We need a radio-controlled toy tank for a big toy brand. They take 50,000 a year and reopen the price with us every spring, so I want to start at a factory cost of €17 or less, without handset and charger, and with some room to go lower. It's for children from eight up. The selling point is the front of the turret: eight barrels, and it really throws soaked gel beads. Whether all eight shoot or fewer is up to you. Lamps and some sound, please.

It has to go in their carton with the barrels straight ahead and level: 380 mm long, 205 wide, 210 high. Keep it under 1.6 kg with battery. It should do 0.2 m/s and climb a 15° ramp. The turret turns by remote through at least 300° in 10 seconds or less. The barrels must go up to 25° and stay where they're put. Two shots a second, at least 5 m with the barrels raised, never more than 0.08 J per bead. The brand's beads are 7 to 7.3 mm when soaked, and 130 should fit in one filling. They drip, so water mustn't reach the electrics, and the beads should stay in if the tank rolls over.

Use our standard pack: 7.4 V, 1.2 Ah, 37 x 56 x 19 mm. It comes out for charging, and we need 45 minutes of mixed play from it at 8 W average. Children will grab the barrels, so 30 N on a muzzle mustn't break anything. It has to pass EN 71 and EN IEC 62115. Processes and suppliers are open.

---

## What the numbers demand

I size everything for the full 1.6 kg, or 15.7 N.

- **Ramp:** 15.7 × sin 15° = 4.1 N, plus about 3 N of track and rolling loss, gives 7.1 N of pull.
- **Battery:** 7.4 V × 1.2 Ah = 8.9 Wh, which is 1.1 h at 8 W.
- **Grabbed muzzle:** the lower muzzles stand 97 mm ahead of the tilt axis, so 30 N makes 2.9 N m.

## How many barrels shoot, and how

| Choice | Taken | Alternative | Why it loses |
|---|---|---|---|
| Live barrels | one, lower row | all eight | each pump case is 23 mm wide; barrels stand 21 mm apart, rows 16 mm |
| Propulsion | spring and piston | two flywheels | 20 mm wheels need 8,600 rpm for 9 m/s, take two motors, grip wet beads poorly, and throw harder on a full battery |
| Turret wiring | slack loop and stops | slip ring | 300° is enough, and wet contacts cost money |
| Track motors | crosswise | lengthwise | they would need crown gears to turn the corner |
| Road wheels | fixed pins | sprung arms | 14 arms and springs for a toy at 0.24 m/s |

The price aim settles the first row: one pump, one breech and one motor, with seven blind barrels.

The pump has a 19 mm bore and a 19.6 mm stroke, so it sweeps 5.6 cm³. The live barrel is lined with a 7.4 mm bore tube 44 mm long, which holds 1.9 cm³. The mainspring gives 0.167 N/mm × 45.6 mm = 7.6 N when drawn. Over the piston that is 27 kPa, and 27 kPa × 1.9 cm³ = 0.05 J. A fast piston can press harder: the spring gives up 0.12 J a stroke, so the 0.08 J limit isn't shown yet and may ask for a weaker one. Leaks and losses should leave 0.008 to 0.02 J, which is 9 to 14 m/s for a bead of 0.2 g, still to be tested.

A sector gear with four teeth draws the piston back and lets it go as the teeth run out. A cam on the same gear opens the breech for the next bead and shuts it just before release. So one motor works both pump and breech, with no valve or latch.

## Getting beads to a barrel that tilts

The hopper stays level in the turret. A wheel with twelve fins turns in its well. At a radius of 16 mm the fins stand 8.4 mm apart from middle to middle, which less 1.2 mm of fin leaves 7.2 mm for each bead. That pinches one of 7.3 mm; eleven fins would leave 7.9 mm and must replace the twelve. The wheel pushes them in single file along an 8 mm chute that ends on the tilt axis, where the breech's port meets it. The joint only twists there, so there is no hose. A filling of 150 beads needs about 50 cm³; the hopper holds over 60.

The bayonet cap has a foam gasket. A tongue on the hopper's rim closes the gap under the roof's left fairing.

## Turret

A bought 220:1 gear motor drives a 12-tooth pinion and a 72-tooth ring. The ring is screwed on from below and traps the deck's rim as a plain bearing. I use module 1.5: at full tilt the launcher dips through the ring, with a corner about 38 mm from the turret axis, and a module 1 ring with as many teeth has a pitch radius of only 36 mm.

The pinion sits on four sprung detents, so a child can force the turret round without stripping teeth.

The barrels are tilted by hand from 0 to 30°. A squeezed rubber washer on each side holds the setting.

## Tracks and their drive box

Both motors share one closed case at the rear. Across the hull they take 2 × (8.5 + 30.8 + 3.5) = 86 mm, inside a tub that is 88 mm wide there. Each drives three spur stages: 4 × 3 × 5 = 60:1. The case is one moulding used twice, and the launcher uses the same motor, pinion and first two gears. That is the second thing that the price decides.

Both idlers turn on one axle. Two springs push it forward with 22.6 N each, about 11 N in each run of track, and have 4 mm left for stretch.

| Axis | Needs | Has |
|---|---|---|
| Sprocket, each | 7.1 N × 17 mm / 2 = 0.06 N m | 0.08 running, 0.24 at the current limit |
| Turret | 4.6 N × 0.2 × 57 mm = 0.05 N m | 0.15 |
| Sector gear | 7.6 N × 10 mm at a tooth's tip, plus friction: about 0.08 N m | 0.084 running, 0.24 peak |
| Feed wheel | light stirring | stalls at 0.01 N m, 0.6 N on the beads |

At 0.24 N m the output gear's teeth carry 19 N, about 24 MPa at the root. The 4 mm sprocket shaft runs in an acetal bush near the track and, through the gear's hub, in the case.

## 30 N on a muzzle

With the barrels level, the mantlet's heels bear on the turret's front 19.5 mm below the axis: 2.9 N m / 19.5 mm = 150 N, or 75 N a side. Each 4.95 mm stub is loaded 3.45 mm from its arm, which gives 22 MPa. An upward push at full tilt goes to the rear stops and loads the stubs about as much. A barrel's hollow peg sees about 20 MPa, and the live one's, which is bored wider, 24. ABS yields at about 40 MPa, so it stands that for a moment if both heels bear. With only one bearing, its stub sees 43 MPa at a sharp root: the stubs need rounded roots and 6 mm, which gives about 25. The 2.4 mm plate behind the pegs has to be tested. A sideways push turns the turret against its clutch, as far as its stop, whose lugs then take 30 N × 127 mm / 59 mm = 65 N, also to be tested.

## Pieces

| Pieces | Material | Process |
|---|---|---|
| Hull, turret, mantlet, barrels, breech, filler cap, trim, road wheels, cases, motor keeper | ABS | injection moulding; silver trim sprayed |
| Sprockets, idlers, yoke, bushes, motor pinions, second gears, turret ring, clutch hub and cap, piston, nozzle, cylinder head, spring guide, feed wheel | acetal | injection moulding |
| First, output and sector gears, turret pinion | PA6 | injection moulding |
| Hopper, feed floor | PP | injection moulding |
| Lamp lenses, sight window | PC | injection moulding |
| Tracks | TPE | moulded as closed loops |
| Axle pins, drive shafts, idler axle | steel C10C | cold heading, nickel plate |
| Springs | stainless 304 | coiling |
| Pump cylinder | brass C260 tube | turning, tumbling |
| Inner barrel | aluminium 6063-T6 tube | sawing, tumbling |
| Friction washers, cap gasket, gearbox divider | NBR, foam, PET | die cutting |
| Boards | FR4 | assembly; main board varnished |

At 50,000 a year moulds pay for nearly everything. They ask for 1.5 mm shell walls, about 1° of draft and rounded inside corners. Acetal and nylon gears alternate, so that no gear runs against its own material.

Bought: three size 280 motors, the turret and feed gear motors, battery, loudspeaker, switch, plugs, dowels, O-rings, clips, screws and the door's threaded insert.

## Leads and water

Every lead but the battery's own ends in a keyed plug on the main board, and only leads of the same pin-out share a kind. The launcher's and feeder's pairs rise through the ring in a slack loop, gripped at both ends.

The hopper drains into the turret's tail and out over the deck. The tray under the breech has a raised rim round its opening and three scuppers. A collar guards the battery socket, and the tub has drains.

## Assembly and service

1. Load and close the gearbox. Fit it, the loudspeaker and the board in the tub.
2. Press in the wheels and sprockets, fit the sprung axle with its idlers, and lay on the tracks.
3. Close the launcher, then put in its mainspring from the rear behind a cross pin. Screw it with the breech to the mantlet.
4. Lay the mantlet in the turret's saddles, add feeder and hopper, and close the roof.
5. Join turret and deck with the ring, plug in the leads, and close the hull with six screws.

Six screws open the turret for cleaning. The battery door has one captive screw.

## Check

| Target | Verdict |
|---|---|
| €17, 50,000 a year | not costed, nor is the room to go lower: both need quotes; served by one live barrel, the shared gears and the twice-used case |
| 380 x 205 x 210 mm | met: 342 x 184 x 186; 345 long with the tracks fully taken up |
| 1.6 kg | to be weighed; I aim at 1.25 kg, but the pieces add up to an estimated 1.43 |
| 0.2 m/s, 15° ramp | 0.24 m/s and 9.4 N against 7.1 by calculation; to be tested |
| Turret 300° in 10 s | 330° at 40°/s, 8.3 s; speed to be tested |
| Barrels 25°, staying put | 30° met; holding to be tested |
| 2 shots/s, 5 m, 0.08 J | 2.2/s, 7 m before drag at 9 m/s, 0.02 J at 14 m/s; all to be tested |
| 130 beads of 7 to 7.3 mm | room for 150; how 7.3 mm beads run through the 7.4 mm bore and between the fins is to be tested, once the fins' gaps are widened |
| Dry electrics, no spilling | to be tested |
| Standard pack, 45 min | pack fits its room of 39 x 57 x 19.7 mm; 1.1 h by calculation, to be tested |
| 30 N on a muzzle | to be tested; stubs and pegs see up to 24 MPa by calculation, but a stub 43 if one heel bears alone, so the stubs must grow first |
| Lamps, sound | two lamps and a loudspeaker; light and sound to be tested |
| EN 71, EN IEC 62115 | to be tested |

Some weak spots stay open. The launcher motor has almost no margin at its running torque; friction has to be measured, and the mainspring softened if it is higher. Only an O-ring holds the waiting bead, so the air must follow the nozzle within milliseconds, and very soft beads may misfeed; the ring's bore has to be settled with the brand's beads. The turret clutch depends on friction. If it grips at the top of its estimated 0.14 to 0.31 N m, the motor stalls at the stop, under its current limit, instead of ratcheting. The clutch spring must be matched to slip below the motor's 0.2 N m.

design.py (build123d, millimetres) builds the pieces and their assembly, and ends with product, the parts list, where each made piece names the folder of its shop programs. Its other words: bodies: what moves as one, the first standing still; joins: how the copies of a body hold; joints: a tree, each at 0 in the pose drawn; stops: copies that meet at the end of a range; couples: gears, screws, belts and cables; followers: pushed along until they touch; rolls: how it runs on the floor; springs: their two ends; cables: drawn only; order: each copy with the way it comes from, and how far; show: about six seconds of the product at work; along: threaded on before the wire is fixed; bends: pressed aside as the other moves; yearly: how many are made in a year; spec: the ratings, loads, sizes and flows of such a product; drives: what moves each axis; tools: tool points with their payload. Part 1 of 4:

FILE: design.py
"""Radio-controlled multi-barrel toy tank. The front is toward -y, its left side toward +x, the turret turns about z."""
import functools
import math

from build123d import *


# ---- mouldings and screws
HULL_WALL, WALL, DRAFT = 1.5, 1.5, 1.0
SHUT_OFF = 3.5  # lean of a window's edge, where the halves of its mould shut on each other
CORNER_R, WHEEL_CORNER_R, ROOT_R = WALL / 2, 0.6, 0.4  # inside corners: half the wall of a shell or a wheel; roots of ribs and bosses
SCREW_D, BOSS_D, PILOT_D, CLEAR_D, WELL_D = 2.6, 5.5, 2.08, 2.9, 5.8  # thread-forming screws
PEG_D, PEG_HOLE = 2.4, 2.6  # pegs that place the trim

# ---- running gear; a wheel's z is 0 in the middle of its track and points outward
TRACK_X, TRACK_W, BAND, CLEAT, LINKS = 66.5, 37, 1.6, 2.7, 80
WHEEL_R, WHEEL_PITCH, WHEEL_Y, FIRST_LIFT = 13.5, 32, -73, 3.5
WHEEL_Z = WHEEL_R + BAND + CLEAT
ROAD_WHEELS = [(WHEEL_Y + k * WHEEL_PITCH, WHEEL_Z + (FIRST_LIFT if k == 0 else 0)) for k in range(7)]
DRUM_R, SPROCKET_SLOTS, SPROCKET_WEB = 16.2, 12, 3.3
IDLER, SPROCKET = (-145, 42), (155, 32)
RIM_IN, RIM_OUT, HUB_IN, HUB_OUT, HEAD_SEAT, CAP_SEAT_R = -13, 15.5, -2.5, 14.9, 16.1, 12.35  # the last: a road wheel's rim centres its cap
AXLE_D, AXLE_L, SHAFT_D, SHAFT_L, HEAD_D, HEAD_H, KNURL_GRIP = 3, 37, 4, 80, 6.6, 1.3, 0.08
AXLE_PLAY, AXLE_GRIP = 0.2, 0.04
AXLE_BOSS_X = TRACK_X + HUB_IN - 0.3
AXLE_HEAD_X = TRACK_X + HEAD_SEAT + AXLE_PLAY
AXLE_STOP_X = AXLE_HEAD_X - AXLE_L  # a pin is pressed to the floor of its bore, which sets its wheel's end play
BUSH_D, BUSH_L, BUSH_X = 7, 8, 53

# ---- track tensioner: both idlers turn on one axle, which two springs push forward in slots
IDLER_AXLE_L, IDLER_TRAVEL, IDLER_CLIP = 168, (-1, 4), (3.2, 7, 0.6)  # DIN 6799 clip: groove, outside, thickness
IDLER_GROOVE = (-2 * AXLE_HEAD_X - IDLER_CLIP[2] - 0.05, -2 * AXLE_HEAD_X)  # along the axle, from under its head
STEM_X, STEM_D, STEM_HEAD, EYE_W, EYE_SHOULDER, IDLER_SEAT_T = 39.8, 3.4, 4.9, 6, 5, 1.8
IDLER_SPRING = (7, 0.9, 22)  # outside, wire, fitted length
IDLER_SEAT_X, IDLER_SEAT_Y, IDLER_SEAT_Z = STEM_X - 4.5, IDLER[0] + EYE_SHOULDER + IDLER_SPRING[2], IDLER[1] + 5
SEAT_BRACE_T = 1.1  # a rib props the free edge of each spring's seat against the screw well behind it

# ---- spur train, 60:1, the same for both tracks and the launcher
MODULE, BACKLASH, PINION_SHIFT = 0.5, 0.1, 0.3
STAGES = [(10, 40), (14, 42), (10, 50)]
CENTRES = [MODULE * (small + large) / 2 for small, large in STAGES]
LAYERS = [(0.25, 3.25), (3.5, 6.3), (6.6, 10.6)]  # where each stage's wheel lies along the axes
GEAR_PIN_D, GEAR_BORE, WHEEL_GAP = 2, 2.15, 0.5  # the first two wheels stop short of the next layer
GATE_SINK, SECTOR_GATE_R = 0.6, 2.85  # room for a gate's stub at a running face; the circle on which the sector's stub turns
SECOND_U, FIRST_U = -CENTRES[2], -CENTRES[2] - CENTRES[1]  # from the output axis
CASE_FACE, CASE_HALF, CASE_HALF_MOTOR = 8.5, 15.4, 17.2
MOTOR_SWING = 13.5
MOTOR_U, MOTOR_V = FIRST_U - CENTRES[0] * math.cos(math.radians(MOTOR_SWING)), CENTRES[0] * math.sin(math.radians(MOTOR_SWING))
CASE_SCREWS = [(-22.5, 12.5), (-55.5, 8)]
CASE_EARS = [(-14, 23), (-57, 17)]  # along and across the hull
DIVIDER_T, DIVIDER_HOLE, PINION_L, PINION_END = 0.4, 3, 4, 0.5  # a pinion is pressed flush with its shaft's end
EAR_T, GEARBOX_POSTS = 2, [(out, SPROCKET[0] + u) for u, out in CASE_EARS]

# ---- bought motors: can, flats, length, end cap, tabs, shaft, boss, boss height
MOTOR_280 = (24.2, 18.3, 30.8, 6, 3.5, 8, 8, 2)
MOTOR_SHAFT_D = 2
TT_W, TT_T, TT_SHAFT, TT_FLAT, TT_OUT, TT_HX, TT_HY, TT_LUG = 22.5, 18.8, 5.4, 3.7, 9, 20.5, 17.5, 14.3
N20_W, N20_H, N20_GEARS, N20_CAN, N20_TABS, N20_APART = 12, 10, 9, 15, 3, 9  # the last: its two M1.6 threads
N20_SHAFT, N20_FLAT, N20_SHAFT_L, N20_BOSS, N20_BOSS_H = 3, 2.5, 10, 4, 0.8

# ---- bought loudspeaker
SPEAKER_D = 28  # outside diameter
SPEAKER_H = 5  # depth over all
SPEAKER_RIM = 2  # width of the gasket on the rim
SPEAKER_RIM_H = 0.6  # gasket thickness
SPEAKER_TRAY = 2.6  # basket depth, rim to floor
SPEAKER_FLOOR = 22  # diameter of the basket's floor
SPEAKER_CUP = 13.5  # magnet cup diameter
SPEAKER_VENT = 2.2  # vents in the floor

# ---- tub
BELLY_Z, NOSE_Z, RIM_Z, TUB_HALF, NOSE_Y, TAIL_Y = 12, 58, 68, 46, -162, 173.5
FLOOR_Z = BELLY_Z + HULL_WALL
TUB_PLAN = [(38, NOSE_Y - 0.2), (TUB_HALF, -154), (TUB_HALF, TAIL_Y)]
TUB_SIDE = [(-166, 90), (-166, 46), (-150, 32), (-96, BELLY_Z), (160, BELLY_Z), (178, 28.5), (178, 90)]
SHELF = (-120, 125, 85.6)  # front, rear and outer edge of the shelves over the tracks
HULL_SCREWS = [(33, -104), (35, 62), (36, 134)]
BAY = (-20, -32, 20, 44)  # battery bay
BAY_TOP, DOOR_T, DOOR_SCREW_Y, DOOR_TAB_X = 34, HULL_WALL, 49.5, 10
DOOR_SCREW_D, INSERT_D, INSERT_L = 3, 4, 4  # M3 in a heat-set insert
DOOR_NECK, DOOR_THREAD, DOOR_CLIP = 6.5, 3.5, (2.3, 6, 0.6)  # a clip on its neck keeps the screw in the door (EN IEC 62115)
DOOR_INSERT_Z = BELLY_Z + DOOR_NECK - 0.3
INLET_Y, INLET_SIZE, INLET_ENDS = -24, (8, 6.6), (-10, 9)  # JST SM panel socket in the bay's roof
DRAINS, INLET_COLLAR = [(30, -22), (20, 92)], 3  # stray water runs round the socket and out under the hull
BATTERY_SIZE, BATTERY_Y = (37, 56, 19), 15
SPEAKER_Y, SPEAKER_SEAT = 76, 1
BOARD_Y, BOARD_SIZE, BOARD_T, BOARD_HOLES = -66, (76, 58), 1.6, (33.5, 24.5)
SWITCH_AT, SWITCH_H, SWITCH_PITCH, SWITCH_TRAVEL = (13, 14), 8, 4.7, 4  # on the board
BOARD_Z, BOARD_POSTS = FLOOR_Z + SWITCH_H + 0.2, [(BOARD_HOLES[0], BOARD_Y + way * BOARD_HOLES[1]) for way in (1, -1)]
# JST headers: pins, pitch, pin, hole, width, depth, height, height with the plug in; the leads go to the outer pins
HEADERS = {"VH2": (2, 3.96, 1.14, 1.7, 7.9, 8.5, 10.9, 16.5), "XH2": (2, 2.5, 0.64, 1, 7.4, 5.8, 7, 10), "XH3": (3, 2.5, 0.64, 0.95, 9.9, 5.8, 7, 10),
           "PH2": (2, 2, 0.5, 0.75, 5.9, 4.5, 6, 8), "PH3": (3, 2, 0.5, 0.75, 7.9, 4.5, 6, 8), "ZH2": (2, 1.5, 0.45, 0.73, 4.5, 3.5, 4.5, 5.6)}
PLUGS = {"battery": (23.5, 24), "right motor": (-23, 24), "left motor": (-4, 24), "turret motor": (-13.5, 24), "launcher": (31.5, 10), "feeder": (32, -11.5),
         "speaker": (-24, -24), "right lamp": (-33, -14), "left lamp": (24, -24)}  # on the board
PLUG_KINDS = {"Battery plug": ("VH2", ["battery"]), "Plug": ("XH2", ["right motor", "left motor", "turret motor"]), "Launcher plug": ("XH3", ["launcher"]),
              "Feeder plug": ("PH3", ["feeder"]), "Speaker plug": ("ZH2", ["speaker"]), "Lamp plug": ("PH2", ["right lamp", "left lamp"])}  # only leads of one pin-out share a kind
HEADER_OF = {lead: header for header, leads in PLUG_KINDS.values() for lead in leads}

# ---- deck
DECK_Z, WAIST_Z, SKIRT_Z, UNDER = 87, 82, 72.4, 20
GLACIS = [(NOSE_Y, NOSE_Z + 0.2), (-144, 71), (-122, WAIST_Z)]
FENDER_NOSE = [(-165.5, 59.5), (-147, 78.5), (-128, DECK_Z)]
FENDER_TAIL = [(100, DECK_Z), (135, 77), (166, 62)]
FENDER_SIDE = [(88.9, UNDER), (88, 73)]
FRONT_SHOULDER, REAR_SHOULDER = [(85, 82), (73, DECK_Z)], [(85.5, 78), (68, DECK_Z)]
FENDER_FACETS = [((73, -128, 87), (85, -126, 82), (75, -147, 78.5)), ((71, -165.5, 59.5), (73, -147, 78.5), (87, -163.5, 59.5)),
                 ((83, -147, 76), (88.3, -144, 61), (87.9, -164, 58))]
FENDER_SEAMS = [-127, -92, -70, 69, 88]
SKIRT_EDGE = [(-145, 34), (-139, 45), (-137, 58), (-121, SKIRT_Z), (112, SKIRT_Z), (160, 58)]
SKIRT_X, SKIRT_FACE, SKIRT_SCREW_X, SKIRT_FLANGE = 86.5, 91, 78.5, 2.4
SKIRT_SCREWS = [*[(y, SKIRT_Z) for y in (-105, -56, -10, 42, 97)], (143, 61.2)]  # with the level at which skirt and deck meet
LAMP_X, LAMP_FACE, LAMP_Y = 57.5, [(-158.2, 67), (-141.2, 85.5)], -149.3
LENS_SIZE, LED_PITCH = (21.5, 12.5, 3.3), 3.6
LAMP_BOARD, LAMP_PADS, LAMP_PAD_Y = (15, 8.4, 1), 1.5, -2
PAD_X, PAD_Y, PAD_PEGS = 56, -97, [(0, -10), (5, 11)]
LONG_PAD, SHORT_PAD = (28, -83, 14, 26), (-27, -96, 8, 8)
PANEL_Y, PANEL_PEGS = 51, [-36, 36]
ARMOUR_Y, ARMOUR_PEGS = (-149.3, -126), (14, -134)
COLLAR_R, COLLAR_Z, OPENING_R = 66.5, 90.5, 53
DECK_CLIP = (-70, 55)  # a fork under the deck grips the turret's leads

# ---- turret drive
RING_MODULE, RING_TEETH, YAW_PINION_TEETH, YAW_RANGE = 1.5, 72, 12, 165
YAW_Y = RING_MODULE * (RING_TEETH + YAW_PINION_TEETH) / 2
RING_TOP, RING_FLANGE, RING_SCREW_R, RING_BORE_R, RING_LUG = COLLAR_Z - HULL_WALL - 0.3, 1.8, 46, 49, (8.4, 12, 2)
RING_SCREW_TURN = 30
RING_SCREWS = [(RING_SCREW_R * math.cos(math.radians(a)), RING_SCREW_R * math.sin(math.radians(a))) for a in range(RING_SCREW_TURN, 360, 120)]
TT_TOP, TT_SCREWS = 68.5, (TT_HY / 2, YAW_Y + TT_HX)
CLUTCH_Z, CLUTCH_DISC, CLUTCH_H, CLUTCH_SLEEVE, CLUTCH_FLOOR, CLUTCH_CAP = TT_TOP + 1.1, 1.8, 11.9, 8.4, 2, 1.2
PINION_HUB, CLUTCH_GAP, PINION_GATE = 5, 0.2, (4.2, 4.2)
DETENT_H, DETENT_FLANK = 0.5, 25
CLUTCH_SPRING = (10.4, 0.8, CLUTCH_H - CLUTCH_DISC - CLUTCH_FLOOR)

# ---- turret
PEDESTAL_R, TURRET_Z, SEAM_Z, ROOF_Z, TOWER_Z, BUSTLE_Z, BUSTLE_TOP = 58, 111, 125, 147, 173, 137, 159
FRONT_Y, CHEEK_X, SIDE_X = -38, 76.5, 72
TAIL_RAMP = [(94, TURRET_Z), (102, BUSTLE_Z)]
ROOF_SCREWS, ROOF_SCREW_Z, BUSTLE_SCREW = [(60, -18), (61, 17)], 142.5, (39.5, 108, 146)  # with the level at which floor and top meet
FLOOR_OPENING, COAMING_Z = [(-25, -39), (1.5, -39), (1.5, -19), (24, -19), (24, 43), (-25, 43)], 94.6  # the pedestal is a tray under the breech
HOOK_X, HOOK_Y, HOOK_SLOT, HOOK_T, LEAD_D = -18, FLOOR_OPENING[-1][1], 1, 2, 1.2  # a hook inside the coaming grips the feeder's leads
SCUPPERS, DAM_Y, TAIL_DRAIN = [45, 110, 200], 66, (14, 89)  # they let the beads' water out onto the deck
TOWER_BLOCKS = [(22, 59, 72, 175), (30.4, 73, 92, 174.6), (18, 116, 126.6, 176.6)]  # the cannons' mounts, corner pads and rear lips: inner x, front, rear, top
PEDESTAL_STEP_Z, CHEEK_STEP_Z = 101, 135
CAP_Y, CAP_R, CAP_Z, FILLER_R, LUG_W = 101, 21, 180.5, 17, 8
GASKET_D, GASKET_T, GASKET_GAP = 40, 1.5, 1
HOUSING_TOP, HOUSING_END, HOUSING_SCREWS = [(12, 165), (56, 175)], 56.8, (8.5, 30)
WINDOW_Y, WINDOW_Z = 9.5, 152
ROOF_PLATE_Y, ROOF_PLATE_PEGS, FRAME_Y, FRAME_PEGS = 37, [-10, 10], -13, (22, 3)
CANNON_X, CANNON_Y, CANNON_Z, CANNON_L, KEEL_L, KEEL_STEP = 50, 13, 160.5, 45, 14, 1.8
INSERT_Y, LOUVRE_Y, TRIM_TAB = -9, 35, (10, 2)

# ---- mantlet and barrels
PIVOT_Y, PIVOT_Z, PITCH_RANGE, STUB_D = -30, 137, 30, 5
ARM_X, SADDLE_X, SILL_Z, STOP_Y, STOP_Z, WASHER_D, WASHER_T = 55, 57, 120, -4.5, 116, 11.4, 3
MANTLET_FACE, MANTLET_BACK, MANTLET_PLATE = -54, -42, 2.4
BARREL_PITCH, BARREL_L, UPPER_Z, LOWER_Z, LOWER_STEP, SOCKET_D, SOCKET_L = 21, 65, 142.5, 126.5, 7, 11, 8
BARRELS = [(BARREL_PITCH * (k - 1.5), MANTLET_FACE - step, z) for z, step in ((UPPER_Z, 0), (LOWER_Z, LOWER_STEP)) for k in range(4)]
HEAVY_BARRELS, SLIM_BARRELS = [BARRELS[k] for k in (1, 3, 4, 6)], [BARRELS[k] for k in (0, 2, 5, 7)]  # they alternate in both rows
HEAVY_TIP, SLIM_TIP, TIP_WALL, MUZZLE_SEAT, RING_PROUD, BEAD_BORE = 13.8, 11.8, 1.1, 2.2, 1.4, 7.4
BRACKET_X, BRACKET_PEGS = 56, [117, 130.5]
STUB_END, STUB_SILL, LOBE_TOP, STUB_LEAN = 59.9, 134.4, 141.9, 3
STUB_WINDOW = [(ARM_X - 2.4, STUB_SILL), (STUB_END + 0.1, STUB_SILL), (STUB_END + 0.1, 140), (ARM_X + 2, LOBE_TOP + 0.1), (ARM_X - 2.1, LOBE_TOP + 0.1),
               (ARM_X - 2.4, LOBE_TOP - 0.2)]  # at the stub; it widens to the front, and lies behind the bracket

# ---- breech; its port curves up onto the axis of tilt, where it meets the fixed chute
BORE_X, BORE_Z = BARREL_PITCH / 2, LOWER_Z
BREECH_Y, BREECH_T, BREECH_END, BREECH_D, CHAMBER_D = PIVOT_Y, 1.6, -24.8, 14, 7.7
BREECH_PEGS, MOUNT_D = [(BORE_X, BORE_Z - 9), (BORE_X - 10, BORE_Z)], 5.2
MOUNT_SCREWS = [(BORE_X + 8.8 * u, BORE_Z + 7.3 * v) for u, v in ((-1, 1), (-1, -1), (1, -1))]
FEED_BORE, FEED_WALL, PORT_SLOPE, PORT_R = 8, 1.4, 50, 12
PORT_STRAIGHT = (PIVOT_Z - BORE_Z - PORT_R * (1 - math.cos(math.radians(PORT_SLOPE)))) / math.sin(math.radians(PORT_SLOPE))
SWIVEL_X = BORE_X + PORT_STRAIGHT * math.cos(math.radians(PORT_SLOPE)) + PORT_R * math.sin(math.radians(PORT_SLOPE))
BEAD_STOP, BEAD_STOP_Y = (6.5, 1.5), -35.3  # an O-ring: it holds the waiting bead, and the nozzle seats on it
SPIGOT_D, SPIGOT_L, SPIGOT_END = 11, 4, BEAD_STOP_Y - BEAD_STOP[1] / 2 - 0.05  # the mantlet's, which centres the breech
LINER_END, LINER_D, LINER_WALL, LINER_L = SPIGOT_END - 1.5, 8, 0.3, 44
LINER_REACH = MANTLET_FACE - LOWER_STEP - (LINER_END - LINER_L)  # into the heavy barrel

CHANNEL, CHANNEL_FRONT, CHANNEL_REAR = 10.15, -11.5, 45
CYLINDER_D, CYLINDER_WALL, CYLINDER_L, HEAD_FLANGE, HEAD_PLUG = 20, 0.5, 27, 1.5, 3
CRIMP = [(0.7, 0), (1.3, 0.24), (1.7, 0.24), (2.3, 0)]  # along the cylinder, and how deep its bead is rolled into the head
SEAL_LEAD, SEAL_LEAD_ANGLE = 0.3, 15  # the cylinder's mouth is wider than the piston's seal (ISO 3601-2)
AIR_TUBE, AIR_BORE = 5.4, 3.8
PISTON_Y, PISTON_L, PISTON_STROKE, PISTON_FLOOR, O_RING = CHANNEL_FRONT + HEAD_FLANGE + HEAD_PLUG, 30, 19.6, 2.5, (15.6, 1.8)
SECTOR_TEETH, SECTOR_CUT, SECTOR_TURN, RACK_DROP, RACK_LEAD, SECTOR_PIN_D = 18, 4, 320, 7.7, 3.8, 3  # module 1
SECTOR_Y, GEAR_Z = 25, BORE_Z - RACK_DROP - SECTOR_TEETH / 2
GUIDE_T, GUIDE_PIN_D = 1.5, 2
MAIN_SPRING = (9, 0.7, CHANNEL_REAR - GUIDE_T - PISTON_Y - PISTON_FLOOR)

# ---- nozzle and tappet: a cam on the sector draws them back for a bead and holds them until just before the piston is let go, so that the air follows the bead at once
NOZZLE_D, NOZZLE_TIP, NOZZLE_STROKE, YOKE_Y, YOKE_T = 7.4, -36.85, 10.5, BREECH_END + 0.4, 2
TAPPET_Z, TAPPET_BAR, TAPPET_ROD, FINGER_Y, FINGER_T = 113.2, 3, 2.8, SECTOR_Y - 3.1, 2.6
CAM_R, CAM_W, CAM_H, CAM_START, CAM_SPAN = 6.75, 2, 3, 170, 166
SEAT_Y, SEAT_T = 1, 1.6
NOZZLE_SPRING = (4.6, 0.4, SEAT_Y - YOKE_Y - YOKE_T)

# ---- launcher case and drive
PLATE_X = BORE_X - CHANNEL - WALL
TRAIN_X = PLATE_X - 0.25 - LAYERS[2][1]
COVER_X = TRAIN_X - 1.8
GUN_MOTOR, GUN_MOTOR_X = (SECTOR_Y + FIRST_U, GEAR_Z + CENTRES[0]), COVER_X - 2
HALF_SCREWS, COVER_SCREWS = [(6, 141.3), (-9.6, 105.5), (41.8, 111.6)], [(-21.6, 107.8), (38.5, 96.5), (20, 141.3)]
KEEPER_T, KEEPER_X, PIN_FLOOR_X = 1.6, GUN_MOTOR_X - MOTOR_280[2] - 0.2, -15
KEEPER, GUN_CLIP = (GUN_MOTOR[0], GUN_MOTOR[1] + 12.4), (17.5, 105.5)

# ---- bead feed: a finned wheel in the hopper's well pushes the beads along a chute in single file
FEED_AT, FEED_R, FEED_FINS, FIN_H, FEED_Z = (10, 76), 16, 12, 3, PIVOT_Z - BEAD_BORE / 2
WELL_R, FEED_TOP, FEED_MOTOR_Z, FEED_PLATE = FEED_R + FEED_BORE / 2, FEED_Z + FEED_BORE, 142.5, 1.2
ELBOW_R = 12
ELBOW = (SWIVEL_X + 0.5, PIVOT_Y + ELBOW_R)
CHUTE_TURN = math.degrees(math.atan2(ELBOW[1] - FEED_AT[1], ELBOW[0] - FEED_AT[0]) + math.acos((FEED_R - ELBOW_R) / math.dist(FEED_AT, ELBOW)))
HOPPER, HOPPER_WALL, FUNNEL_SLOPE = (-31.5, 61.8, 24.2, 122.6), 1.6, 30
HOPPER_SCREWS, HOPPER_REST, HOPPER_PEGS = [(46, -8), (30.5, 91), (-19, 57.3)], (-4, 91), [(45.5, -1.5), (-10, 57.3)]
HOPPER_EARS = [(40, -12.4, 50.4, 1), (24.5, 86, 34.8, 95.3), (-23.3, 53, 2, 61.6)]
HOPPER_RIM, TONGUE_Y, TONGUE_H = TOWER_Z - WALL - 0.2, (99, 108), 4.5  # a tongue on the rim keeps the beads from passing under the left fairing

SIDE, FRONT = Plane.YZ, Plane.XZ  # sketches in (y, z) rise along +x, those in (x, z) along -y
ON_BASE = (Align.CENTER, Align.CENTER, Align.MIN)


# ======== outlines and features
def slope(degrees):
    return math.tan(math.radians(degrees))


def turned(point, degrees, about=(0, 0)):
    c, s, u, v = math.cos(math.radians(degrees)), math.sin(math.radians(degrees)), point[0] - about[0], point[1] - about[1]
    return about[0] + u * c - v * s, about[1] + u * s + v * c


def level(line, u):
    """The height of the straight line through two points, at u."""
    (u0, v0), (u1, v1) = line
    return v0 + (v1 - v0) * (u - u0) / (u1 - u0)


def rect(u0, v0, u1, v1, corner=0):
    if not corner:
        return [(u0, v0), (u1, v0), (u1, v1), (u0, v1)]
    return [(u0 + corner, v0), (u1 - corner, v0), (u1, v0 + corner), (u1, v1 - corner), (u1 - corner, v1), (u0 + corner, v1), (u0, v1 - corner), (u0, v0 + corner)]


def centred(u, v, wide, long, corner=0):
    return rect(u - wide / 2, v - long / 2, u + wide / 2, v + long / 2, corner)


def whole(half):
    """A symmetric outline from its half."""
    return half + [(-u, v) for u, v in reversed(half) if u]


def inset(outline, by):
    """The outline with every side moved inward."""
    sides = list(zip(outline, outline[1:] + outline[:1]))
    hand = math.copysign(1, sum(a[0] * b[1] - a[1] * b[0] for a, b in sides))
    normals = [(hand * (a[1] - b[1]) / math.dist(a, b), hand * (b[0] - a[0]) / math.dist(a, b)) for a, b in sides]
    mitres = [(m[0] + n[0], m[1] + n[1], 1 + m[0] * n[0] + m[1] * n[1]) for m, n in zip(normals[-1:] + normals, normals)]
    return [(u + by * du / k, v + by * dv / k) for (u, v), (du, dv, k) in zip(outline, mitres)]


def facet_loft(*rings):
    """A loft with flat faces through rings of corners."""
    walls = [[a[k - 1], a[k], b[k], b[k - 1]] for a, b in zip(rings, rings[1:]) for k in range(len(a))]
    return Solid(Shell([Face(Wire.make_polygon(corners)) for corners in (rings[0], rings[-1], *walls)])).fix()


def tiers(outline, steps, plane=Plane.XY):
    """The outline extruded through steps of (height, inset)."""
    return facet_loft(*[[plane.from_local_coords((u, v, h)) for u, v in inset(outline, by)] for h, by in steps])


def prism(outline, start, end, draft=DRAFT, plane=Plane.XY):
    """An extrusion that narrows toward its end."""
    return tiers(outline, [(start, 0), (end, abs(end - start) * slope(draft))], plane)


def relief(outline, surface, height, bevel=0.3, sink=0.4):
    """A pad that rises straight up from a flat or sloping surface, given as a height or as a line in (y, z)."""
    z = (lambda y: level(surface, y)) if isinstance(surface, list) else (lambda y: surface)
    return facet_loft(*[[(x, y, z(y) + h) for x, y in inset(outline, by)] for h, by in ((-sink, -bevel * sink / height), (height, bevel))])


def cone(u, v, start, end, d_start, d_end, plane=Plane.XY):
    foot = Plane(plane.from_local_coords((u, v, start)), x_dir=plane.x_dir, z_dir=plane.z_dir * math.copysign(1, end - start))
    return Solid.make_cylinder(d_start / 2, abs(end - start), foot) if d_start == d_end else Solid.make_cone(d_start / 2, d_end / 2, abs(end - start), foot)


def rod(u, v, start, end, d, plane=Plane.XY):
    return cone(u, v, start, end, d, d, plane)


def post(u, v, root, tip, d=BOSS_D, plane=Plane.XY, draft=0.6):
    """A drafted boss or core pin, d across at its tip."""
    return cone(u, v, root, tip, d + 2 * abs(tip - root) * slope(draft), d, plane)


def pilot(u, v, mouth, end, plane=Plane.XY):
    """A cored hole for a thread-forming screw."""
    return cone(u, v, mouth, end, PILOT_D, PILOT_D - 2 * abs(end - mouth) * slope(0.55), plane)


def gusset(foot, foot_z, top, top_z):
    return facet_loft([(x, y, foot_z) for x, y in foot], [(x, y, top_z) for x, y in top])


def collar(x, y, z):
    """A ring on top of a screw well, which centres the boss of the other shell."""
    return spun([(BOSS_D / 2 + 0.2, -0.5), (WELL_D / 2 + 1.3, -0.5), (WELL_D / 2 + 1.25, 1.5), (BOSS_D / 2 + 0.5, 1.5), (BOSS_D / 2 + 0.22, 1)]).moved(Pos(x, y, z))


def block(section, profile, wall=0, facets=()):
    """What a section (x, z) and a side profile (y, z) have in common, less facets through three points; with wall, the room inside."""
    body = prism(inset(section, wall), -250, 250, 0, FRONT).intersect(prism(inset(profile, wall), -150, 150, 0, SIDE)).solids()[0]
    for a, b, c in facets:
        out = (Vector(b) - Vector(a)).cross(Vector(c) - Vector(a)).normalized()
        out *= math.copysign(1, out.dot(Vector(a) - body.center()))
        body = body.split(Plane(Vector(a) - out * wall, z_dir=out), Keep.BOTTOM)
    return body


def both(*solids):
    """Features on the left, with their mirror images on the right."""
    return [*solids, *(s.mirror(Plane.YZ) for s in solids)]


def cut(*solids):
    add(list(solids), mode=Mode.SUBTRACT)


def sharp_edges(shape, least=25):
    """Where two faces meet at more than so many degrees: the inside corners, and the outside ones."""
    sides, inside, outside = {}, ShapeList(), ShapeList()
    for face in shape.faces():
        for edge in face.edges():
            sides.setdefault(edge, []).append(face)
    for edge, faces in sides.items():
        if len(faces) == 2:
            one, other = (face.normal_at(edge @ 0.5) for face in faces)
            if one.get_angle(other) > least:
                (inside if one.cross(edge % 0.5).dot(other) > 0 else outside).append(edge)
    return inside, outside


def round_corners(builder, radius, where=lambda middle: True):
    """Fillets the inside corners that the piece has so far."""
    fillet([edge for edge in sharp_edges(builder.part)[0] if where(edge @ 0.5)], radius)


def at_height(*heights):
    return lambda middle: any(abs(middle.Z - z) < 0.01 for z in heights)


def above(height):
    return lambda middle: middle.Z > height + 0.01


def rounded(room, least=25, where=lambda middle: True, radius=CORNER_R):
    """A room with round edges, which leaves round corners in the shell that it is cut from."""
    return room.solids()[0].fillet(radius, [edge for edge in sharp_edges(room, least)[1] if where(edge @ 0.5)])


def spun(profile):
    """A profile (r, z) revolved about z."""
    with BuildPart() as body:
        with BuildSketch(Plane.XZ):
            Polygon(*profile, align=None)
        revolve(axis=Axis.Z)
    return body.part


def gear_face(module, teeth, shift=0.0, turn=0.0, keep=None, backlash=BACKLASH):
    """Involute teeth of 20 degrees, the first centred at turn; keep leaves only so many."""
    pitch, involute = module * teeth / 2, lambda a: math.tan(a) - a
    base, tip, root = pitch * math.cos(math.radians(20)), pitch + module * (1 + max(-0.22, min(shift, 0.25))), pitch - module * (1.25 - shift)
    thick = module * (math.pi / 2 + 2 * shift * slope(20)) - backlash / 2
    half = lambda r: math.degrees(thick / (2 * pitch) + involute(math.radians(20)) - involute(math.acos(min(base / r, 1))))
    start = max(base, root)
    at = lambda r, a: (*turned((r, 0), a), 0)
    edges, middles = [], [turn + 360 * k / teeth for k in range(keep or teeth)]
    for middle, following in zip(middles, middles[1:] + [turn + 360]):
        for way in (-1, 1):
            edges.append(Edge.make_three_point_arc(*[at(r, middle + way * half(r)) for r in (start, (start + tip) / 2, tip)]))
            if start > root + 0.01:
                edges.append(Edge.make_line(at(root, middle + way * half(start)), at(start, middle + way * half(start))))
        foot = root if start > root + 0.01 else start
        edges.append(Edge.make_line(at(tip, middle - half(tip)), at(tip, middle + half(tip))))
        edges.append(Edge.make_three_point_arc(at(foot, middle + half(start)), at(foot, (middle + following) / 2), at(foot, following - half(start))))
    face = Face(Wire.combine(edges, 1e-5)[0])
    return face if face.normal_at().Z > 0 else -face


def teeth(start, end, *sizes, **options):
    return Solid.extrude(gear_face(*sizes, **options).moved(Pos(0, 0, start)), (0, 0, end - start))


def stage_pinion(stage, start, end):
    return teeth(start, end, MODULE, STAGES[stage][0], PINION_SHIFT)


def stage_wheel(stage):
    return teeth(LAYERS[stage][0], LAYERS[stage][1] - WHEEL_GAP * (stage < 2), MODULE, STAGES[stage][1], -PINION_SHIFT, 180 / STAGES[stage][1])


def flatted(d, flats, start, end, draft=0):
    """A round with two flats that face +-y."""
    return cone(0, 0, start, end, d, d - 2 * abs(end - start) * slope(draft)).intersect(prism(centred(0, 0, 2 * d, flats), start, end, draft)).solids()[0]


def motor_cup(motor, depth, root=0.5):
    """The cup that takes a motor's can, and its bore: 3 mm of tight seat, then a lead-in."""
    d, flats = motor[:2]
    bore = [rounded(flatted(d - 0.08, flats - 0.08, 0, 3), where=at_height(0)), flatted(d + 0.4, flats + 0.4, depth + 1, 3, DRAFT), rod(0, 0, -3, 1, motor[6] + 0.1)]
    return flatted(d + 3.6, flats + 3.6, -root, depth, 0.6), bore


# ======== running gear
def track_runs():
    """The straights and arcs of the track's pitch line, anticlockwise in (y, z) from the sprocket."""
    wheels = [(SPROCKET, DRUM_R), (IDLER, DRUM_R), *[(ROAD_WHEELS[k], WHEEL_R) for k in (0, 1, -1)]]
    wheels = [(centre, r + BAND / 2) for centre, r in wheels]
    normals = [math.degrees(math.atan2(b[1] - a[1], b[0] - a[0]) - math.acos((ra - rb) / math.dist(a, b))) for (a, ra), (b, rb) in zip(wheels, wheels[1:] + wheels[:1])]
    return [(centre, r, normals[k - 1], (normals[k] - normals[k - 1]) % 360) for k, (centre, r) in enumerate(wheels)]


def on_wheel(centre, r, degrees):
    return turned((centre[0] + r, centre[1]), degrees, centre)


def track_links():
    """Each link's place on the pitch line, and the direction in which its cleat points."""
    runs, stretches = track_runs(), []
    for (centre, r, first, sweep), (onward, r_next, _, _) in zip(runs, runs[1:] + runs[:1]):
        stretches.append((math.radians(sweep) * r, centre, r, first, True))
        stretches.append((math.dist(on_wheel(centre, r, first + sweep), on_wheel(onward, r_next, first + sweep)), centre, r, first + sweep, False))
    pitch, links = sum(s[0] for s in stretches) / LINKS, []
    for k in range(LINKS):
        run = k * pitch
        for length, centre, r, angle, curved in stretches:
            if run <= length:
                angle += math.degrees(run / r) * curved
                links.append((turned((centre[0] + r, centre[1] + run * (not curved)), angle, centre), angle))
                break
            run -= length
    return links


def track_face(offset):
    runs, edges = track_runs(), []
    for (centre, r, first, sweep), (onward, r_next, _, _) in zip(runs, runs[1:] + runs[:1]):
        arc = [on_wheel(centre, r + offset, first + sweep * f) for f in (0, 0.5, 1)]
        edges += [Edge.make_three_point_arc(*arc), Edge.make_line(arc[2], on_wheel(onward, r_next + offset, first + sweep))]
    return Face(Wire(edges))


def make_track():
    """Of 90 Shore A, which stretches 1% under about 21 N; the sprung idler pulls it to 10 N. Moulded in its running outline, not as a round ring"""
    out, half = BAND / 2, TRACK_W / 2
    with BuildPart() as link:
        add(prism([(0, -3.3), (out + 1.1, -3.1), (out + 1.1, 3.1), (0, 3.3)], -half, half, 0))  # shoe
        grouser = [(out, -2.4), (out + CLEAT, -1.7), (out + CLEAT, 1.7), (out, 2.4)]
        add([prism(grouser, way * 5, way * half, 0) for way in (1, -1)])
        add(prism([(out, -2.4), (out + CLEAT, -1.7), (out + CLEAT, 2.4), (out, 3.1)], -5, 5, 0))  # the middle block only adds to the grouser's section
        cut(*[post(out + 0.9, 0, way * half, way * (half - 0.8), 1.4, draft=5) for way in (1, -1)])  # pin ends
    guide = tiers(centred(0, 0, 3.6, 5), [(0, 0), (-out - 3, 0.7)], SIDE)
    with BuildPart() as track:
        extrude(track_face(out), half, both=True)
        extrude(track_face(-out), half, both=True, mode=Mode.SUBTRACT)
        places = [Pos(*at) * Rot(0, 0, angle) for at, angle in track_links()]
        add([solid.moved(place) for place in places for solid in (link.part.solids()[0], guide)])
    return track.part


def twin_wheel(r, hub_end, axle, rim=1.1):
    """Two rims with a groove between them for the track's guide teeth."""
    floor, web, bore, hub = r - 4, 0.6, axle / 2 + 0.1, axle / 2 + 1.4
    side = lambda end, way: [(r, end), (r - rim - 0.05, end), (r - rim - 0.2, way * 4.7), (floor - rim, way * 4.2), (floor - rim - 0.1, way * web)]
    return spun([(bore, HUB_IN), (hub, HUB_IN), (hub + 0.1, -web), *side(RIM_IN, -1)[::-1], (r, -3.6), (floor, -3), (floor, 3), (r, 3.6),
                 *side(RIM_OUT, 1), (hub + 0.2, web), (hub, hub_end), (bore, hub_end)])


def make_road_wheel():
    with BuildPart() as wheel:
        add(twin_wheel(WHEEL_R, HUB_OUT, AXLE_D))
        round_corners(wheel, WHEEL_CORNER_R)
    return wheel.part


def make_idler():
    with BuildPart() as idler:
        add(twin_wheel(DRUM_R, HEAD_SEAT, SHAFT_D))
        add(spun([(7.2, 0), (8.9, 0), (8.6, RIM_OUT - 1), (7.5, RIM_OUT - 1)]))  # ring on the face
        round_corners(idler, WHEEL_CORNER_R)
    return idler.part


def make_hub_cap():
    back, face, seat = RIM_OUT - 2.3, RIM_OUT + 1.5, CAP_SEAT_R - 0.08
    with BuildPart() as cap:
        with BuildSketch(Plane.XZ):
            Polygon((2.1, HUB_OUT), (2.1, HEAD_SEAT), (3.7, HEAD_SEAT), (4, face), (5.7, face), (6.3, back + 1.2), (8.6, back + 1.2), (9.6, face), (12.2, face),
                    (12.6, face - 0.4), (12.6, RIM_OUT), (seat, RIM_OUT), (seat, back + 0.4), (seat - 0.4, back), (4.5, back), (4.3, HUB_OUT), align=None)
        revolve(axis=Axis.Z)
        with BuildSketch(Plane.XY.offset(back)):  # open ring between three spokes
            Circle(8.5)
            Circle(6.4, mode=Mode.SUBTRACT)
            with PolarLocations(7.5, 3):
                Rectangle(3, 1.6, mode=Mode.SUBTRACT)
        extrude(amount=1.2, mode=Mode.SUBTRACT)
    return cap.part


def shaft_lead(seat, mouth):
    """The wide part of a bore, which leads the drive shaft to its tight seat."""
    step = seat + math.copysign(0.4, mouth - seat)
    return [cone(0, 0, seat, step, SHAFT_D - KNURL_GRIP, SHAFT_D + 0.5), post(0, 0, mouth, step, SHAFT_D + 0.5)]


def make_sprocket():
    web, inner, root = SPROCKET_WEB, BUSH_X + 1.6 - TRACK_X, 12.6
    star = [turned(p, 360 * k / SPROCKET_SLOTS) for k in range(SPROCKET_SLOTS) for p in ((DRUM_R - 0.25, -2.3), (root, -1.5), (root, 1.5), (DRUM_R - 0.25, 2.3))]
    with BuildPart() as sprocket:
        add(prism(star, web, inner + 1, 0.6))
        round_corners(sprocket, WHEEL_CORNER_R)
        cut(post(0, 0, inner, web, 2 * (root - 1.6)))
        add(spun([(0, inner), (3.6, inner), (3.8, web), (DRUM_R, web), (DRUM_R - 0.15, RIM_OUT), (DRUM_R - 1.4, RIM_OUT), (DRUM_R - 1.55, web + 2.2),
                  (13.3, web + 2.2), (13.2, RIM_OUT), (CAP_SEAT_R - 0.2, RIM_OUT), (CAP_SEAT_R - 0.2, RIM_OUT - 2.6), (CAP_SEAT_R - 0.3, web + 2),
                  (3.8, web + 2), (3.6, HUB_OUT), (0, HUB_OUT)]))
        round_corners(sprocket, CORNER_R, lambda middle: math.hypot(middle.X, middle.Y) < CAP_SEAT_R)
        cut(rod(0, 0, inner, HUB_OUT, SHAFT_D - KNURL_GRIP), *shaft_lead(web - 6.5, inner), *shaft_lead(web + 6.5, HUB_OUT))
    return sprocket.part


def headed_profile(d, length):
    return [(0, -length), (d / 2 - 0.4, -length), (d / 2, -length + 0.7), (d / 2, 0), (HEAD_D / 2, 0), (HEAD_D / 2, HEAD_H - 0.4), (HEAD_D / 2 - 0.5, HEAD_H), (0, HEAD_H)]


def make_axle_pin():
    return spun(headed_profile(AXLE_D, AXLE_L))


def make_drive_shaft():
    return spun(headed_profile(SHAFT_D, SHAFT_L))


def make_idler_axle():
    with BuildPart() as axle:
        add(spun(headed_profile(SHAFT_D, IDLER_AXLE_L)))
        cut(spun(rect(IDLER_CLIP[0] / 2, IDLER_GROOVE[0], SHAFT_D, IDLER_GROOVE[1])))
    return axle.part


def make_idler_yoke():
    """Two eyes on the axle, each with a stem through its spring. The stems' heads keep it in the tub's forks until the axle is in."""
    half, inner, outer = IDLER_SPRING[0] / 2 + 0.2, STEM_X - EYE_W / 2, STEM_X + EYE_W / 2
    neck = EYE_SHOULDER + IDLER_SPRING[2] + IDLER_SEAT_T + IDLER_TRAVEL[1] + 0.2
    with BuildPart() as yoke:
        with BuildSketch(), Locations((STEM_X, -half)):
            Rectangle(EYE_W, half + EYE_SHOULDER, align=(Align.CENTER, Align.MIN))
        extrude(amount=half, both=True, taper=DRAFT)
        add([rod(STEM_X, 0, 0.5 - EYE_SHOULDER, -EYE_SHOULDER - 2, STEM_HEAD, FRONT), rod(STEM_X, 0, -EYE_SHOULDER, -neck, STEM_D, FRONT), cone(STEM_X, 0, -neck, -neck - 1.5, STEM_HEAD, STEM_HEAD - 1, FRONT)])
        cut(rod(0, 0, inner, outer, SHAFT_D + 0.2, SIDE), cone(0, 0, outer - 0.5, outer, SHAFT_D + 0.2, SHAFT_D + 1.2, SIDE))
        mirror(about=Plane.YZ)
        with BuildSketch(), Locations((0, half + 0.2)):  # cross bar
            Rectangle(2 * STEM_X, 1.6)
        extrude(amount=2, both=True, taper=DRAFT)
    return yoke.part


def make_idler_spring():
    return coil(*IDLER_SPRING)


def make_bush():
    """Its flange is shut in between the tub and the sprocket."""
    r, bore = BUSH_D / 2 + 0.045, SHAFT_D / 2 + 0.08
    return spun([(bore, -BUSH_L), (r - 0.4, -BUSH_L), (r, -BUSH_L + 0.5), (r, 0), (5, 0), (5, 1.2), (bore + 0.3, 1.2), (bore, 0.9)])


# ======== gears and gearbox
def make_motor_pinion():
    with BuildPart() as pinion:
        add(stage_pinion(0, 0, PINION_L))
        cut(rod(0, 0, 0, PINION_L, MOTOR_SHAFT_D - 0.04), cone(0, 0, PINION_L - 0.4, PINION_L, MOTOR_SHAFT_D - 0.04, MOTOR_SHAFT_D + 0.5))
    return pinion.part


def make_first_gear():
    with BuildPart() as gear:
        add([stage_wheel(0), stage_pinion(1, LAYERS[0][1] - WHEEL_GAP, LAYERS[1][1])])
        cut(spun([(3, 0), (8, 0), (7.8, 1.5), (3.2, 1.5)]), rod(0, 0, 0, 12, GEAR_BORE))
    return gear.part


def make_second_gear():
    with BuildPart() as gear:
        add([post(0, 0, LAYERS[1][0], LAYERS[0][0], 4.8), stage_wheel(1), stage_pinion(2, LAYERS[1][1] - WHEEL_GAP, LAYERS[2][1])])
        cut(spun([(3, LAYERS[1][0]), (8.5, LAYERS[1][0]), (8.3, 4.6), (3.2, 4.6)]), rod(0, 0, 0, 12, GEAR_BORE))
    return gear.part


def last_wheel():
    with BuildPart() as gear:
        add([post(0, 0, LAYERS[2][0], LAYERS[0][0], 6.6), stage_wheel(2)])
        cut(spun([(4.2, LAYERS[2][0]), (10.4, LAYERS[2][0]), (10.2, 8.6), (4.4, 8.6)]))
    return gear.part


def make_output_gear():
    with BuildPart() as gear:
        add([last_wheel(), post(0, 0, LAYERS[2][1], 19, 7.8)])
        cut(rod(0, 0, 0, 19, SHAFT_D - KNURL_GRIP), *shaft_lead(12, 19))
    return gear.part


GEARBOX_EDGE = [(-52.6, CASE_HALF_MOTOR), (-31, CASE_HALF_MOTOR), (-28, CASE_HALF), (6.5, CASE_HALF), (CASE_HALF, 6.5)]
DIVIDER_EDGE = [(-51.8, CASE_HALF_MOTOR - 0.8), (-31.5, CASE_HALF_MOTOR - 0.8), (-26, 9), (-21.5, 9), (-18.2, 4)]
GEARBOX_PLAN, DIVIDER_PLAN = [[(u, -v) for u, v in edge] + edge[::-1] for edge in (GEARBOX_EDGE, DIVIDER_EDGE)]


def make_gearbox_divider():
    """It lies in a rebate between the halves, and keeps each first gear away from the other side's pinion."""
    with BuildPart() as divider:
        with BuildSketch():
            Polygon(*DIVIDER_PLAN, align=None)
            with Locations((FIRST_U, 0)):
                Circle(DIVIDER_HOLE / 2, mode=Mode.SUBTRACT)
        extrude(amount=DIVIDER_T)
    return divider.part


def make_gearbox_half():
    """Used twice: the second is turned over, so that its clearance holes meet the first one's pilots."""
    floor, pocket = LAYERS[2][0], LAYERS[2][1] + 0.3
    cup, cup_bore = motor_cup(MOTOR_280, 12)
    seat = Pos(MOTOR_U, MOTOR_V, CASE_FACE) * Rot(0, 0, 90)
    with BuildPart() as case:
        add([prism(GEARBOX_PLAN, 0, CASE_FACE), post(0, 0, 1, pocket + 1.6, 30), post(SECOND_U, 0, 1, pocket + 1.6, 10.4), cup.moved(seat)])
        add([post(0, 0, pocket, 18, 11.4), post(SECOND_U, 0, pocket, 15.4, 4.8), post(FIRST_U, 0, floor, 15.4, 4.8)])
        round_corners(case, ROOT_R, lambda middle: middle.Z > pocket + 1 and middle.X > -7 and abs(middle.Y) < 7)
        cut(rounded(prism(inset(GEARBOX_PLAN, 1.5), 0, floor), where=above(0)), rounded(post(0, 0, 0, pocket, 27.2), where=above(0), radius=WHEEL_CORNER_R),
            post(SECOND_U, 0, 0, pocket, 7.4), *[s.moved(seat) for s in cup_bore])
        for u, v in CASE_SCREWS:
            add([post(u, way * v, *((0, CASE_FACE) if u < -52 else (CASE_FACE, 0)), 5.2) for way in (1, -1)] + [prism(rect(u, way * v - 0.8, -52, way * v + 0.8), 0, CASE_FACE) for way in (1, -1) if u < -52])
            cut(post(u, v, 0, CASE_FACE + 1, CLEAR_D - 0.1), pilot(u, -v, 0, CASE_FACE + 1))
        for u, out in CASE_EARS:  # flat ears, slotted for the screws to the tub
            inward, root = (-51.7, 0) if u < -52 else (u + 5, pocket + 1)
            half = EAR_T / 2 + (out - root) * slope(0.55)
            add(prism(rect(u - 4.5, -half, inward, half), root, out + 4, 0.55))
            cut(prism(centred(u, 0, CLEAR_D + 0.16, 4), out + 4.5, out), rod(u, out, -2, 2, CLEAR_D, FRONT))
        cut(prism(inset(DIVIDER_PLAN, -0.1), 0, DIVIDER_T / 2, 0), post(0, 0, 0, 18, 8.08), *[post(u, 0, 0, 14.2, GEAR_PIN_D - 0.03, draft=0.55) for u in (FIRST_U, SECOND_U)])
    return case.part


# ======== hull
def tub_body(wall):
    return prism(inset(whole(TUB_PLAN), wall), RIM_Z + 2 * wall, 0, 0.7).intersect(prism(inset(TUB_SIDE, wall), -60, 60, 0, SIDE)).solids()[0]

TUB_RIM = [(-200, NOSE_Z), (-153, NOSE_Z), (-138, RIM_Z), (200, RIM_Z)]


def idler_slot(width, start, end):
    """A slot along the idler's travel, or its boss, which is so wide at its end."""
    back, ahead = IDLER_TRAVEL
    with BuildPart() as slot:
        with BuildSketch(SIDE.offset(end)), Locations((IDLER[0] - (back + ahead) / 2, IDLER[1])):
            SlotCenterToCenter(ahead - back, width)
        extrude(amount=start - end, taper=-0.55)
    return slot.part


def make_tub():
    axles, (front, rear, edge) = ROAD_WHEELS, SHELF
    bay, rebate = rect(*BAY), inset(rect(*BAY), -2)
    inside = tub_body(HULL_WALL / 2)
    mounts, posts = GEARBOX_POSTS, BOARD_POSTS
    (well_x, well_y), seat_back = HULL_SCREWS[0], IDLER_SEAT_Y + IDLER_SEAT_T
    seat = [(IDLER_SEAT_X, IDLER_SEAT_Y), (TUB_HALF, IDLER_SEAT_Y), (TUB_HALF, seat_back), (IDLER_SEAT_X + SEAT_BRACE_T, seat_back),
            (well_x + SEAT_BRACE_T, well_y), (well_x, well_y), (IDLER_SEAT_X, seat_back)]  # the idler spring's, with its brace
    with BuildPart() as tub:
        add([tub_body(0), *both(facet_loft(*[[(x, y, z) for y, z in rect(front + by, RIM_Z - HULL_WALL + by, rear - by, RIM_Z)] for x, by in ((TUB_HALF - 1, 0), (edge, 0.4))]))])
        add(both(*[post(y, z, TUB_HALF - 1.5, AXLE_BOSS_X, 7.2, SIDE) for y, z in axles], post(*SPROCKET, TUB_HALF - 1.5, BUSH_X, 11, SIDE), idler_slot(SHAFT_D + 3.8, TUB_HALF - 1.5, AXLE_BOSS_X)))
        round_corners(tub, CORNER_R)
        cut(rounded(tub_body(HULL_WALL), 10, lambda middle: middle.Z < RIM_Z), prism([*TUB_RIM, (200, 99), (-200, 99)], -99, 99, 0, SIDE))
        # screw wells, posts for gearbox and board, ribs
        wells = [post(x, y, BELLY_Z, RIM_Z, WELL_D + 3) for x, y in HULL_SCREWS]
        ribs = [prism(centred(42, y, 7, 1.6), BELLY_Z + 1, 40, 0.55) for y, _ in ROAD_WHEELS[:-1]]  # behind the axle bosses
        ribs += [prism(inset(seat, -(IDLER[1] - BELLY_Z) * slope(0.55)), BELLY_Z, IDLER_SEAT_Z, 0.55)]
        stops = [prism(centred(CASE_FACE + MOTOR_280[2] + 4, SPROCKET[0] + MOTOR_U + 6.5, 7.2, 1.6), BELLY_Z + 1, SPROCKET[1] + 2, 0.5)]
        add(both(*[s.intersect(inside).solids()[0] for s in wells + ribs + stops], *[post(x, y, BELLY_Z + 1, SPROCKET[1] - EAR_T / 2) for x, y in mounts],
                 *[post(x, y, BELLY_Z + 1, BOARD_Z) for x, y in posts]))
        round_corners(tub, ROOT_R, lambda middle: middle.Z < NOSE_Z)
        add(both(*[collar(x, y, RIM_Z) for x, y in HULL_SCREWS]))
        add(tiers(centred(0, 52, 17, 5), [(-NOSE_Y - 1, 0), (-NOSE_Y + 2.4, 0.7)], FRONT))  # tow hook
        cut(tiers(centred(0, 51.6, 11, 2), [(-NOSE_Y + 3, 0), (-NOSE_Y + 0.5, 0.2)], FRONT), prism(rect(-36, 47.4, 36, 48.2), -NOSE_Y - 0.5, 170, 0, FRONT))
        # battery bay, door seat and speaker seat
        add([prism(inset(bay, -HULL_WALL), BELLY_Z + 1, BAY_TOP + HULL_WALL), prism(inset(rebate, -HULL_WALL), BELLY_Z + 1, BELLY_Z + DOOR_T + HULL_WALL),
             prism(rect(-7, BAY[3], 7, DOOR_SCREW_Y + 6), BELLY_Z + 1, BELLY_Z + DOOR_T + HULL_WALL), post(0, DOOR_SCREW_Y, FLOOR_Z, DOOR_INSERT_Z + INSERT_L + 1, DOOR_CLIP[1] + 3.4),
             post(0, SPEAKER_Y, BELLY_Z + 1, FLOOR_Z + 4, SPEAKER_D + 3)])
        round_corners(tub, ROOT_R, lambda middle: at_height(FLOOR_Z, BELLY_Z + DOOR_T + HULL_WALL)(middle) and not BAY[3] < middle.Y < DOOR_SCREW_Y + 8)
        cut(rounded(prism(bay, BELLY_Z, BAY_TOP), where=above(BELLY_Z)), prism(rebate, BELLY_Z, BELLY_Z + DOOR_T), prism(rect(-5, BAY[3], 5, DOOR_SCREW_Y + 4), BELLY_Z, BELLY_Z + DOOR_T),
            post(0, DOOR_SCREW_Y, FLOOR_Z, DOOR_INSERT_Z, DOOR_CLIP[1] + 0.8), rod(0, DOOR_SCREW_Y, FLOOR_Z, DOOR_INSERT_Z + INSERT_L + 1, INSERT_D),
            prism(inset(centred(0, INLET_Y, *INLET_SIZE), -0.15), BAY_TOP - 1, BAY_TOP + 3, 0),
            *both(*[rod(x, y, BELLY_Z, FLOOR_Z, 3) for x, y in DRAINS], *[post(SKIRT_SCREW_X, y, RIM_Z, RIM_Z - 0.5, 6) for y, _ in SKIRT_SCREWS[:-1]]),
            *both(prism(rect(DOOR_TAB_X - 4.2, BAY[1] - 4.2, DOOR_TAB_X + 4.2, BAY[1] - 2), FLOOR_Z, FLOOR_Z + 3, 0),
                  prism(rect(DOOR_TAB_X - 4.2, BAY[1] - 2, DOOR_TAB_X + 4.2, BAY[1] + 1), BELLY_Z + 1, FLOOR_Z + 3, 0)))
        add(both(prism(rect(13, BATTERY_Y - BATTERY_SIZE[1] / 2 - 1.8, BAY[2] + 0.6, BATTERY_Y - BATTERY_SIZE[1] / 2 - 0.3), BAY_TOP + 0.5, FLOOR_Z + 3, 0.6)))
        inlet, roof = centred(0, INLET_Y, *INLET_SIZE), BAY_TOP + HULL_WALL
        add(prism(inset(inlet, -2.8), roof - 0.5, roof + INLET_COLLAR).cut(prism(inset(inlet, -1.6), roof + INLET_COLLAR, roof - 0.5)))
        round_corners(tub, ROOT_R, lambda middle: abs(middle.X) < BAY[2] and abs(middle.Y - BATTERY_Y + BATTERY_SIZE[1] / 2 + 1) < 1.2)  # the battery's stops
        round_corners(tub, ROOT_R, lambda middle: at_height(roof)(middle) and (abs(middle.X) > INLET_SIZE[0] / 2 + 2 or abs(middle.Y - INLET_Y) > INLET_SIZE[1] / 2 + 2))  # the socket's collar
        round_corners(tub, ROOT_R, lambda middle: at_height(BELLY_Z + DOOR_T + HULL_WALL)(middle) and abs(middle.Y - BAY[3] - HULL_WALL) < 0.5 and abs(middle.X) > 6)  # the bay's rear wall
        cut(rod(0, SPEAKER_Y, FLOOR_Z + SPEAKER_SEAT, FLOOR_Z + 5, SPEAKER_D + 0.3), rod(0, SPEAKER_Y, FLOOR_Z, FLOOR_Z + 5, SPEAKER_D - 4),
            *[rod(*on_wheel((0, SPEAKER_Y), r, 360 * k / n), BELLY_Z, FLOOR_Z, 2.8) for r, n in ((0, 1), (4.8, 6), (9.6, 12)) for k in range(n)],
            prism(centred(SWITCH_AT[0], BOARD_Y + SWITCH_AT[1], 5 + SWITCH_TRAVEL, 4), BELLY_Z, FLOOR_Z, 0))
        cut(*both(*[s for x, y in HULL_SCREWS for s in (post(x, y, BELLY_Z - 1, RIM_Z - HULL_WALL, WELL_D), rod(x, y, RIM_Z - 3, RIM_Z, CLEAR_D))],
                  *[pilot(x, y, top, FLOOR_Z) for spots, top in ((mounts, SPROCKET[1] - EAR_T / 2), (posts, BOARD_Z)) for x, y in spots],
                  *[rod(y, z, AXLE_STOP_X, AXLE_BOSS_X, AXLE_D - AXLE_GRIP, SIDE) for y, z in axles], idler_slot(SHAFT_D + 0.1, AXLE_BOSS_X, TUB_HALF - 2.5),
                  rod(STEM_X, IDLER[1], -IDLER_SEAT_Y + 1, -IDLER_SEAT_Y - 3, STEM_D + 0.2, FRONT), prism(centred(STEM_X, IDLER_SEAT_Y + 1, STEM_D + 0.4, 4), IDLER[1] + 5.7, IDLER[1]),
                  *[cone(y, z, AXLE_BOSS_X - 0.4, AXLE_BOSS_X, AXLE_D - AXLE_GRIP, AXLE_D + 0.6, SIDE) for y, z in axles], rod(*SPROCKET, 42, BUSH_X, BUSH_D, SIDE)))
    return tub.part


def make_battery_door():
    with BuildPart() as door:
        add([prism(rect(BAY[0] - 1.75, BAY[1] - 1.4, BAY[2] + 1.75, BAY[3] + 1.75), FLOOR_Z, BELLY_Z), prism(rect(-4.75, BAY[3], 4.75, DOOR_SCREW_Y + 3.75), FLOOR_Z, BELLY_Z)])
        add(both(prism(rect(DOOR_TAB_X - 3.8, BAY[1] - 3.8, DOOR_TAB_X + 3.8, BAY[1] + 0.5), FLOOR_Z, FLOOR_Z + 1.4)))  # tabs
        add(both(prism(rect(9, -12, 10.2, 36), FLOOR_Z - 0.5, FLOOR_Z + 0.8)))  # ribs under the battery
        cut(rod(0, DOOR_SCREW_Y, BELLY_Z, FLOOR_Z, DOOR_SCREW_D + 0.4), *[prism(centred(0, y, 16, 1.2), BELLY_Z, BELLY_Z + 0.5, 10) for y in (32, 35, 38)])
    return door.part


def fenders(wall):
    front = block([(40, UNDER), *FENDER_SIDE, *FRONT_SHOULDER, (42, DECK_Z)], [(-166.5, UNDER), *FENDER_NOSE, (-2, DECK_Z), (3, 78), (4, UNDER)], wall, FENDER_FACETS)
    return [*both(front), block(whole(FENDER_SIDE + REAR_SHOULDER), [(-64, UNDER), (-62, DECK_Z), *FENDER_TAIL, (167, UNDER)], wall)]


def hump(outline, foot, top, bevel, wall):
    """A hump on a level surface; with wall, the room inside."""
    return tiers(outline, [(foot - 3, wall), (foot - wall / 2, wall + 0.06), (top - wall, wall + bevel * (1 - wall / 4))])


def deck_bodies(wall):
    sill = level([(z, y) for y, z in LAMP_FACE], 62)
    lamp = block([(LAMP_X + x, z) for x, z in whole([(17.5, 50), (17, 62), (12, 90)])],
                 [(sill - 0.3, 50), (sill, 62), LAMP_FACE[1], (-127, DECK_Z + 1), (-124, 80), (-123, 50)], wall)
    locker = block([(60, 62), (83, 62), (80, 81), (63, 81)], [(126, 62), (135, 81), (150, 81), (160, 62)], wall)
    return [*fenders(wall), *both(lamp, locker),
            block(rect(-47, UNDER, 47, 99), [(NOSE_Y - 1, UNDER), *GLACIS, (-50, WAIST_Z), (-50, UNDER)], wall),
            block(whole([(54, UNDER), (52, DECK_Z + 1.5)]), [(68, UNDER), (71, DECK_Z + 1.5), (156, DECK_Z + 1.5), (TAIL_Y, RIM_Z), (TAIL_Y + 1, UNDER)], wall),
            post(0, 0, 75, COLLAR_Z - 2 - wall, 2 * (COLLAR_R - wall), draft=2), post(0, 0, 75, COLLAR_Z - wall, 2 * (COLLAR_R - 3.5 - wall), draft=2),
            *[hump(rect(side * PAD_X - 12.2, PAD_Y + 3.6, side * PAD_X - 2.6, PAD_Y + 18.7), DECK_Z, DECK_Z + 4.2, 0.8, wall) for side in (1, -1)],
            hump(centred(0, -106, 38, 24, 5), WAIST_Z, 86.5, 1.5, wall), hump(centred(0, -106, 27, 19, 3), 85, 90, 3, wall),
            *both(hump(centred(29, -122, 14, 13, 2.5), WAIST_Z - 2, 85, 0.6, wall), cone(55, -66, DECK_Z - 3, 92 - wall, 15.5 - 2 * wall, 8.5 - 1.4 * wall))]


def deck_rim():
    """All that lies under the deck's rim."""
    edge = [(y - 0.3 * (y < 0), z + 0.2) for y, z in SKIRT_EDGE]
    cheek = [(-220, 0), (-220, NOSE_Z + 0.2), (-164, NOSE_Z + 0.2), (-158, 46), (-148, 36), (-144.2, 36), *edge[1:], (220, edge[-1][1]), (220, 0)]
    return [prism(rect(-85.4, -220, 85.4, 220), 0, NOSE_Z + 0.2, 0), *both(prism(cheek, 85.4, 140, 0, SIDE), prism([(edge[2][0], 50), *edge[2:4], (0, edge[3][1]), (0, 50)], 80, 86, 0, SIDE)),
            prism(whole([(TUB_HALF + 0.8, NOSE_Z - 1), (TUB_HALF + 0.2, RIM_Z)]), -140, -220, 0, FRONT)]
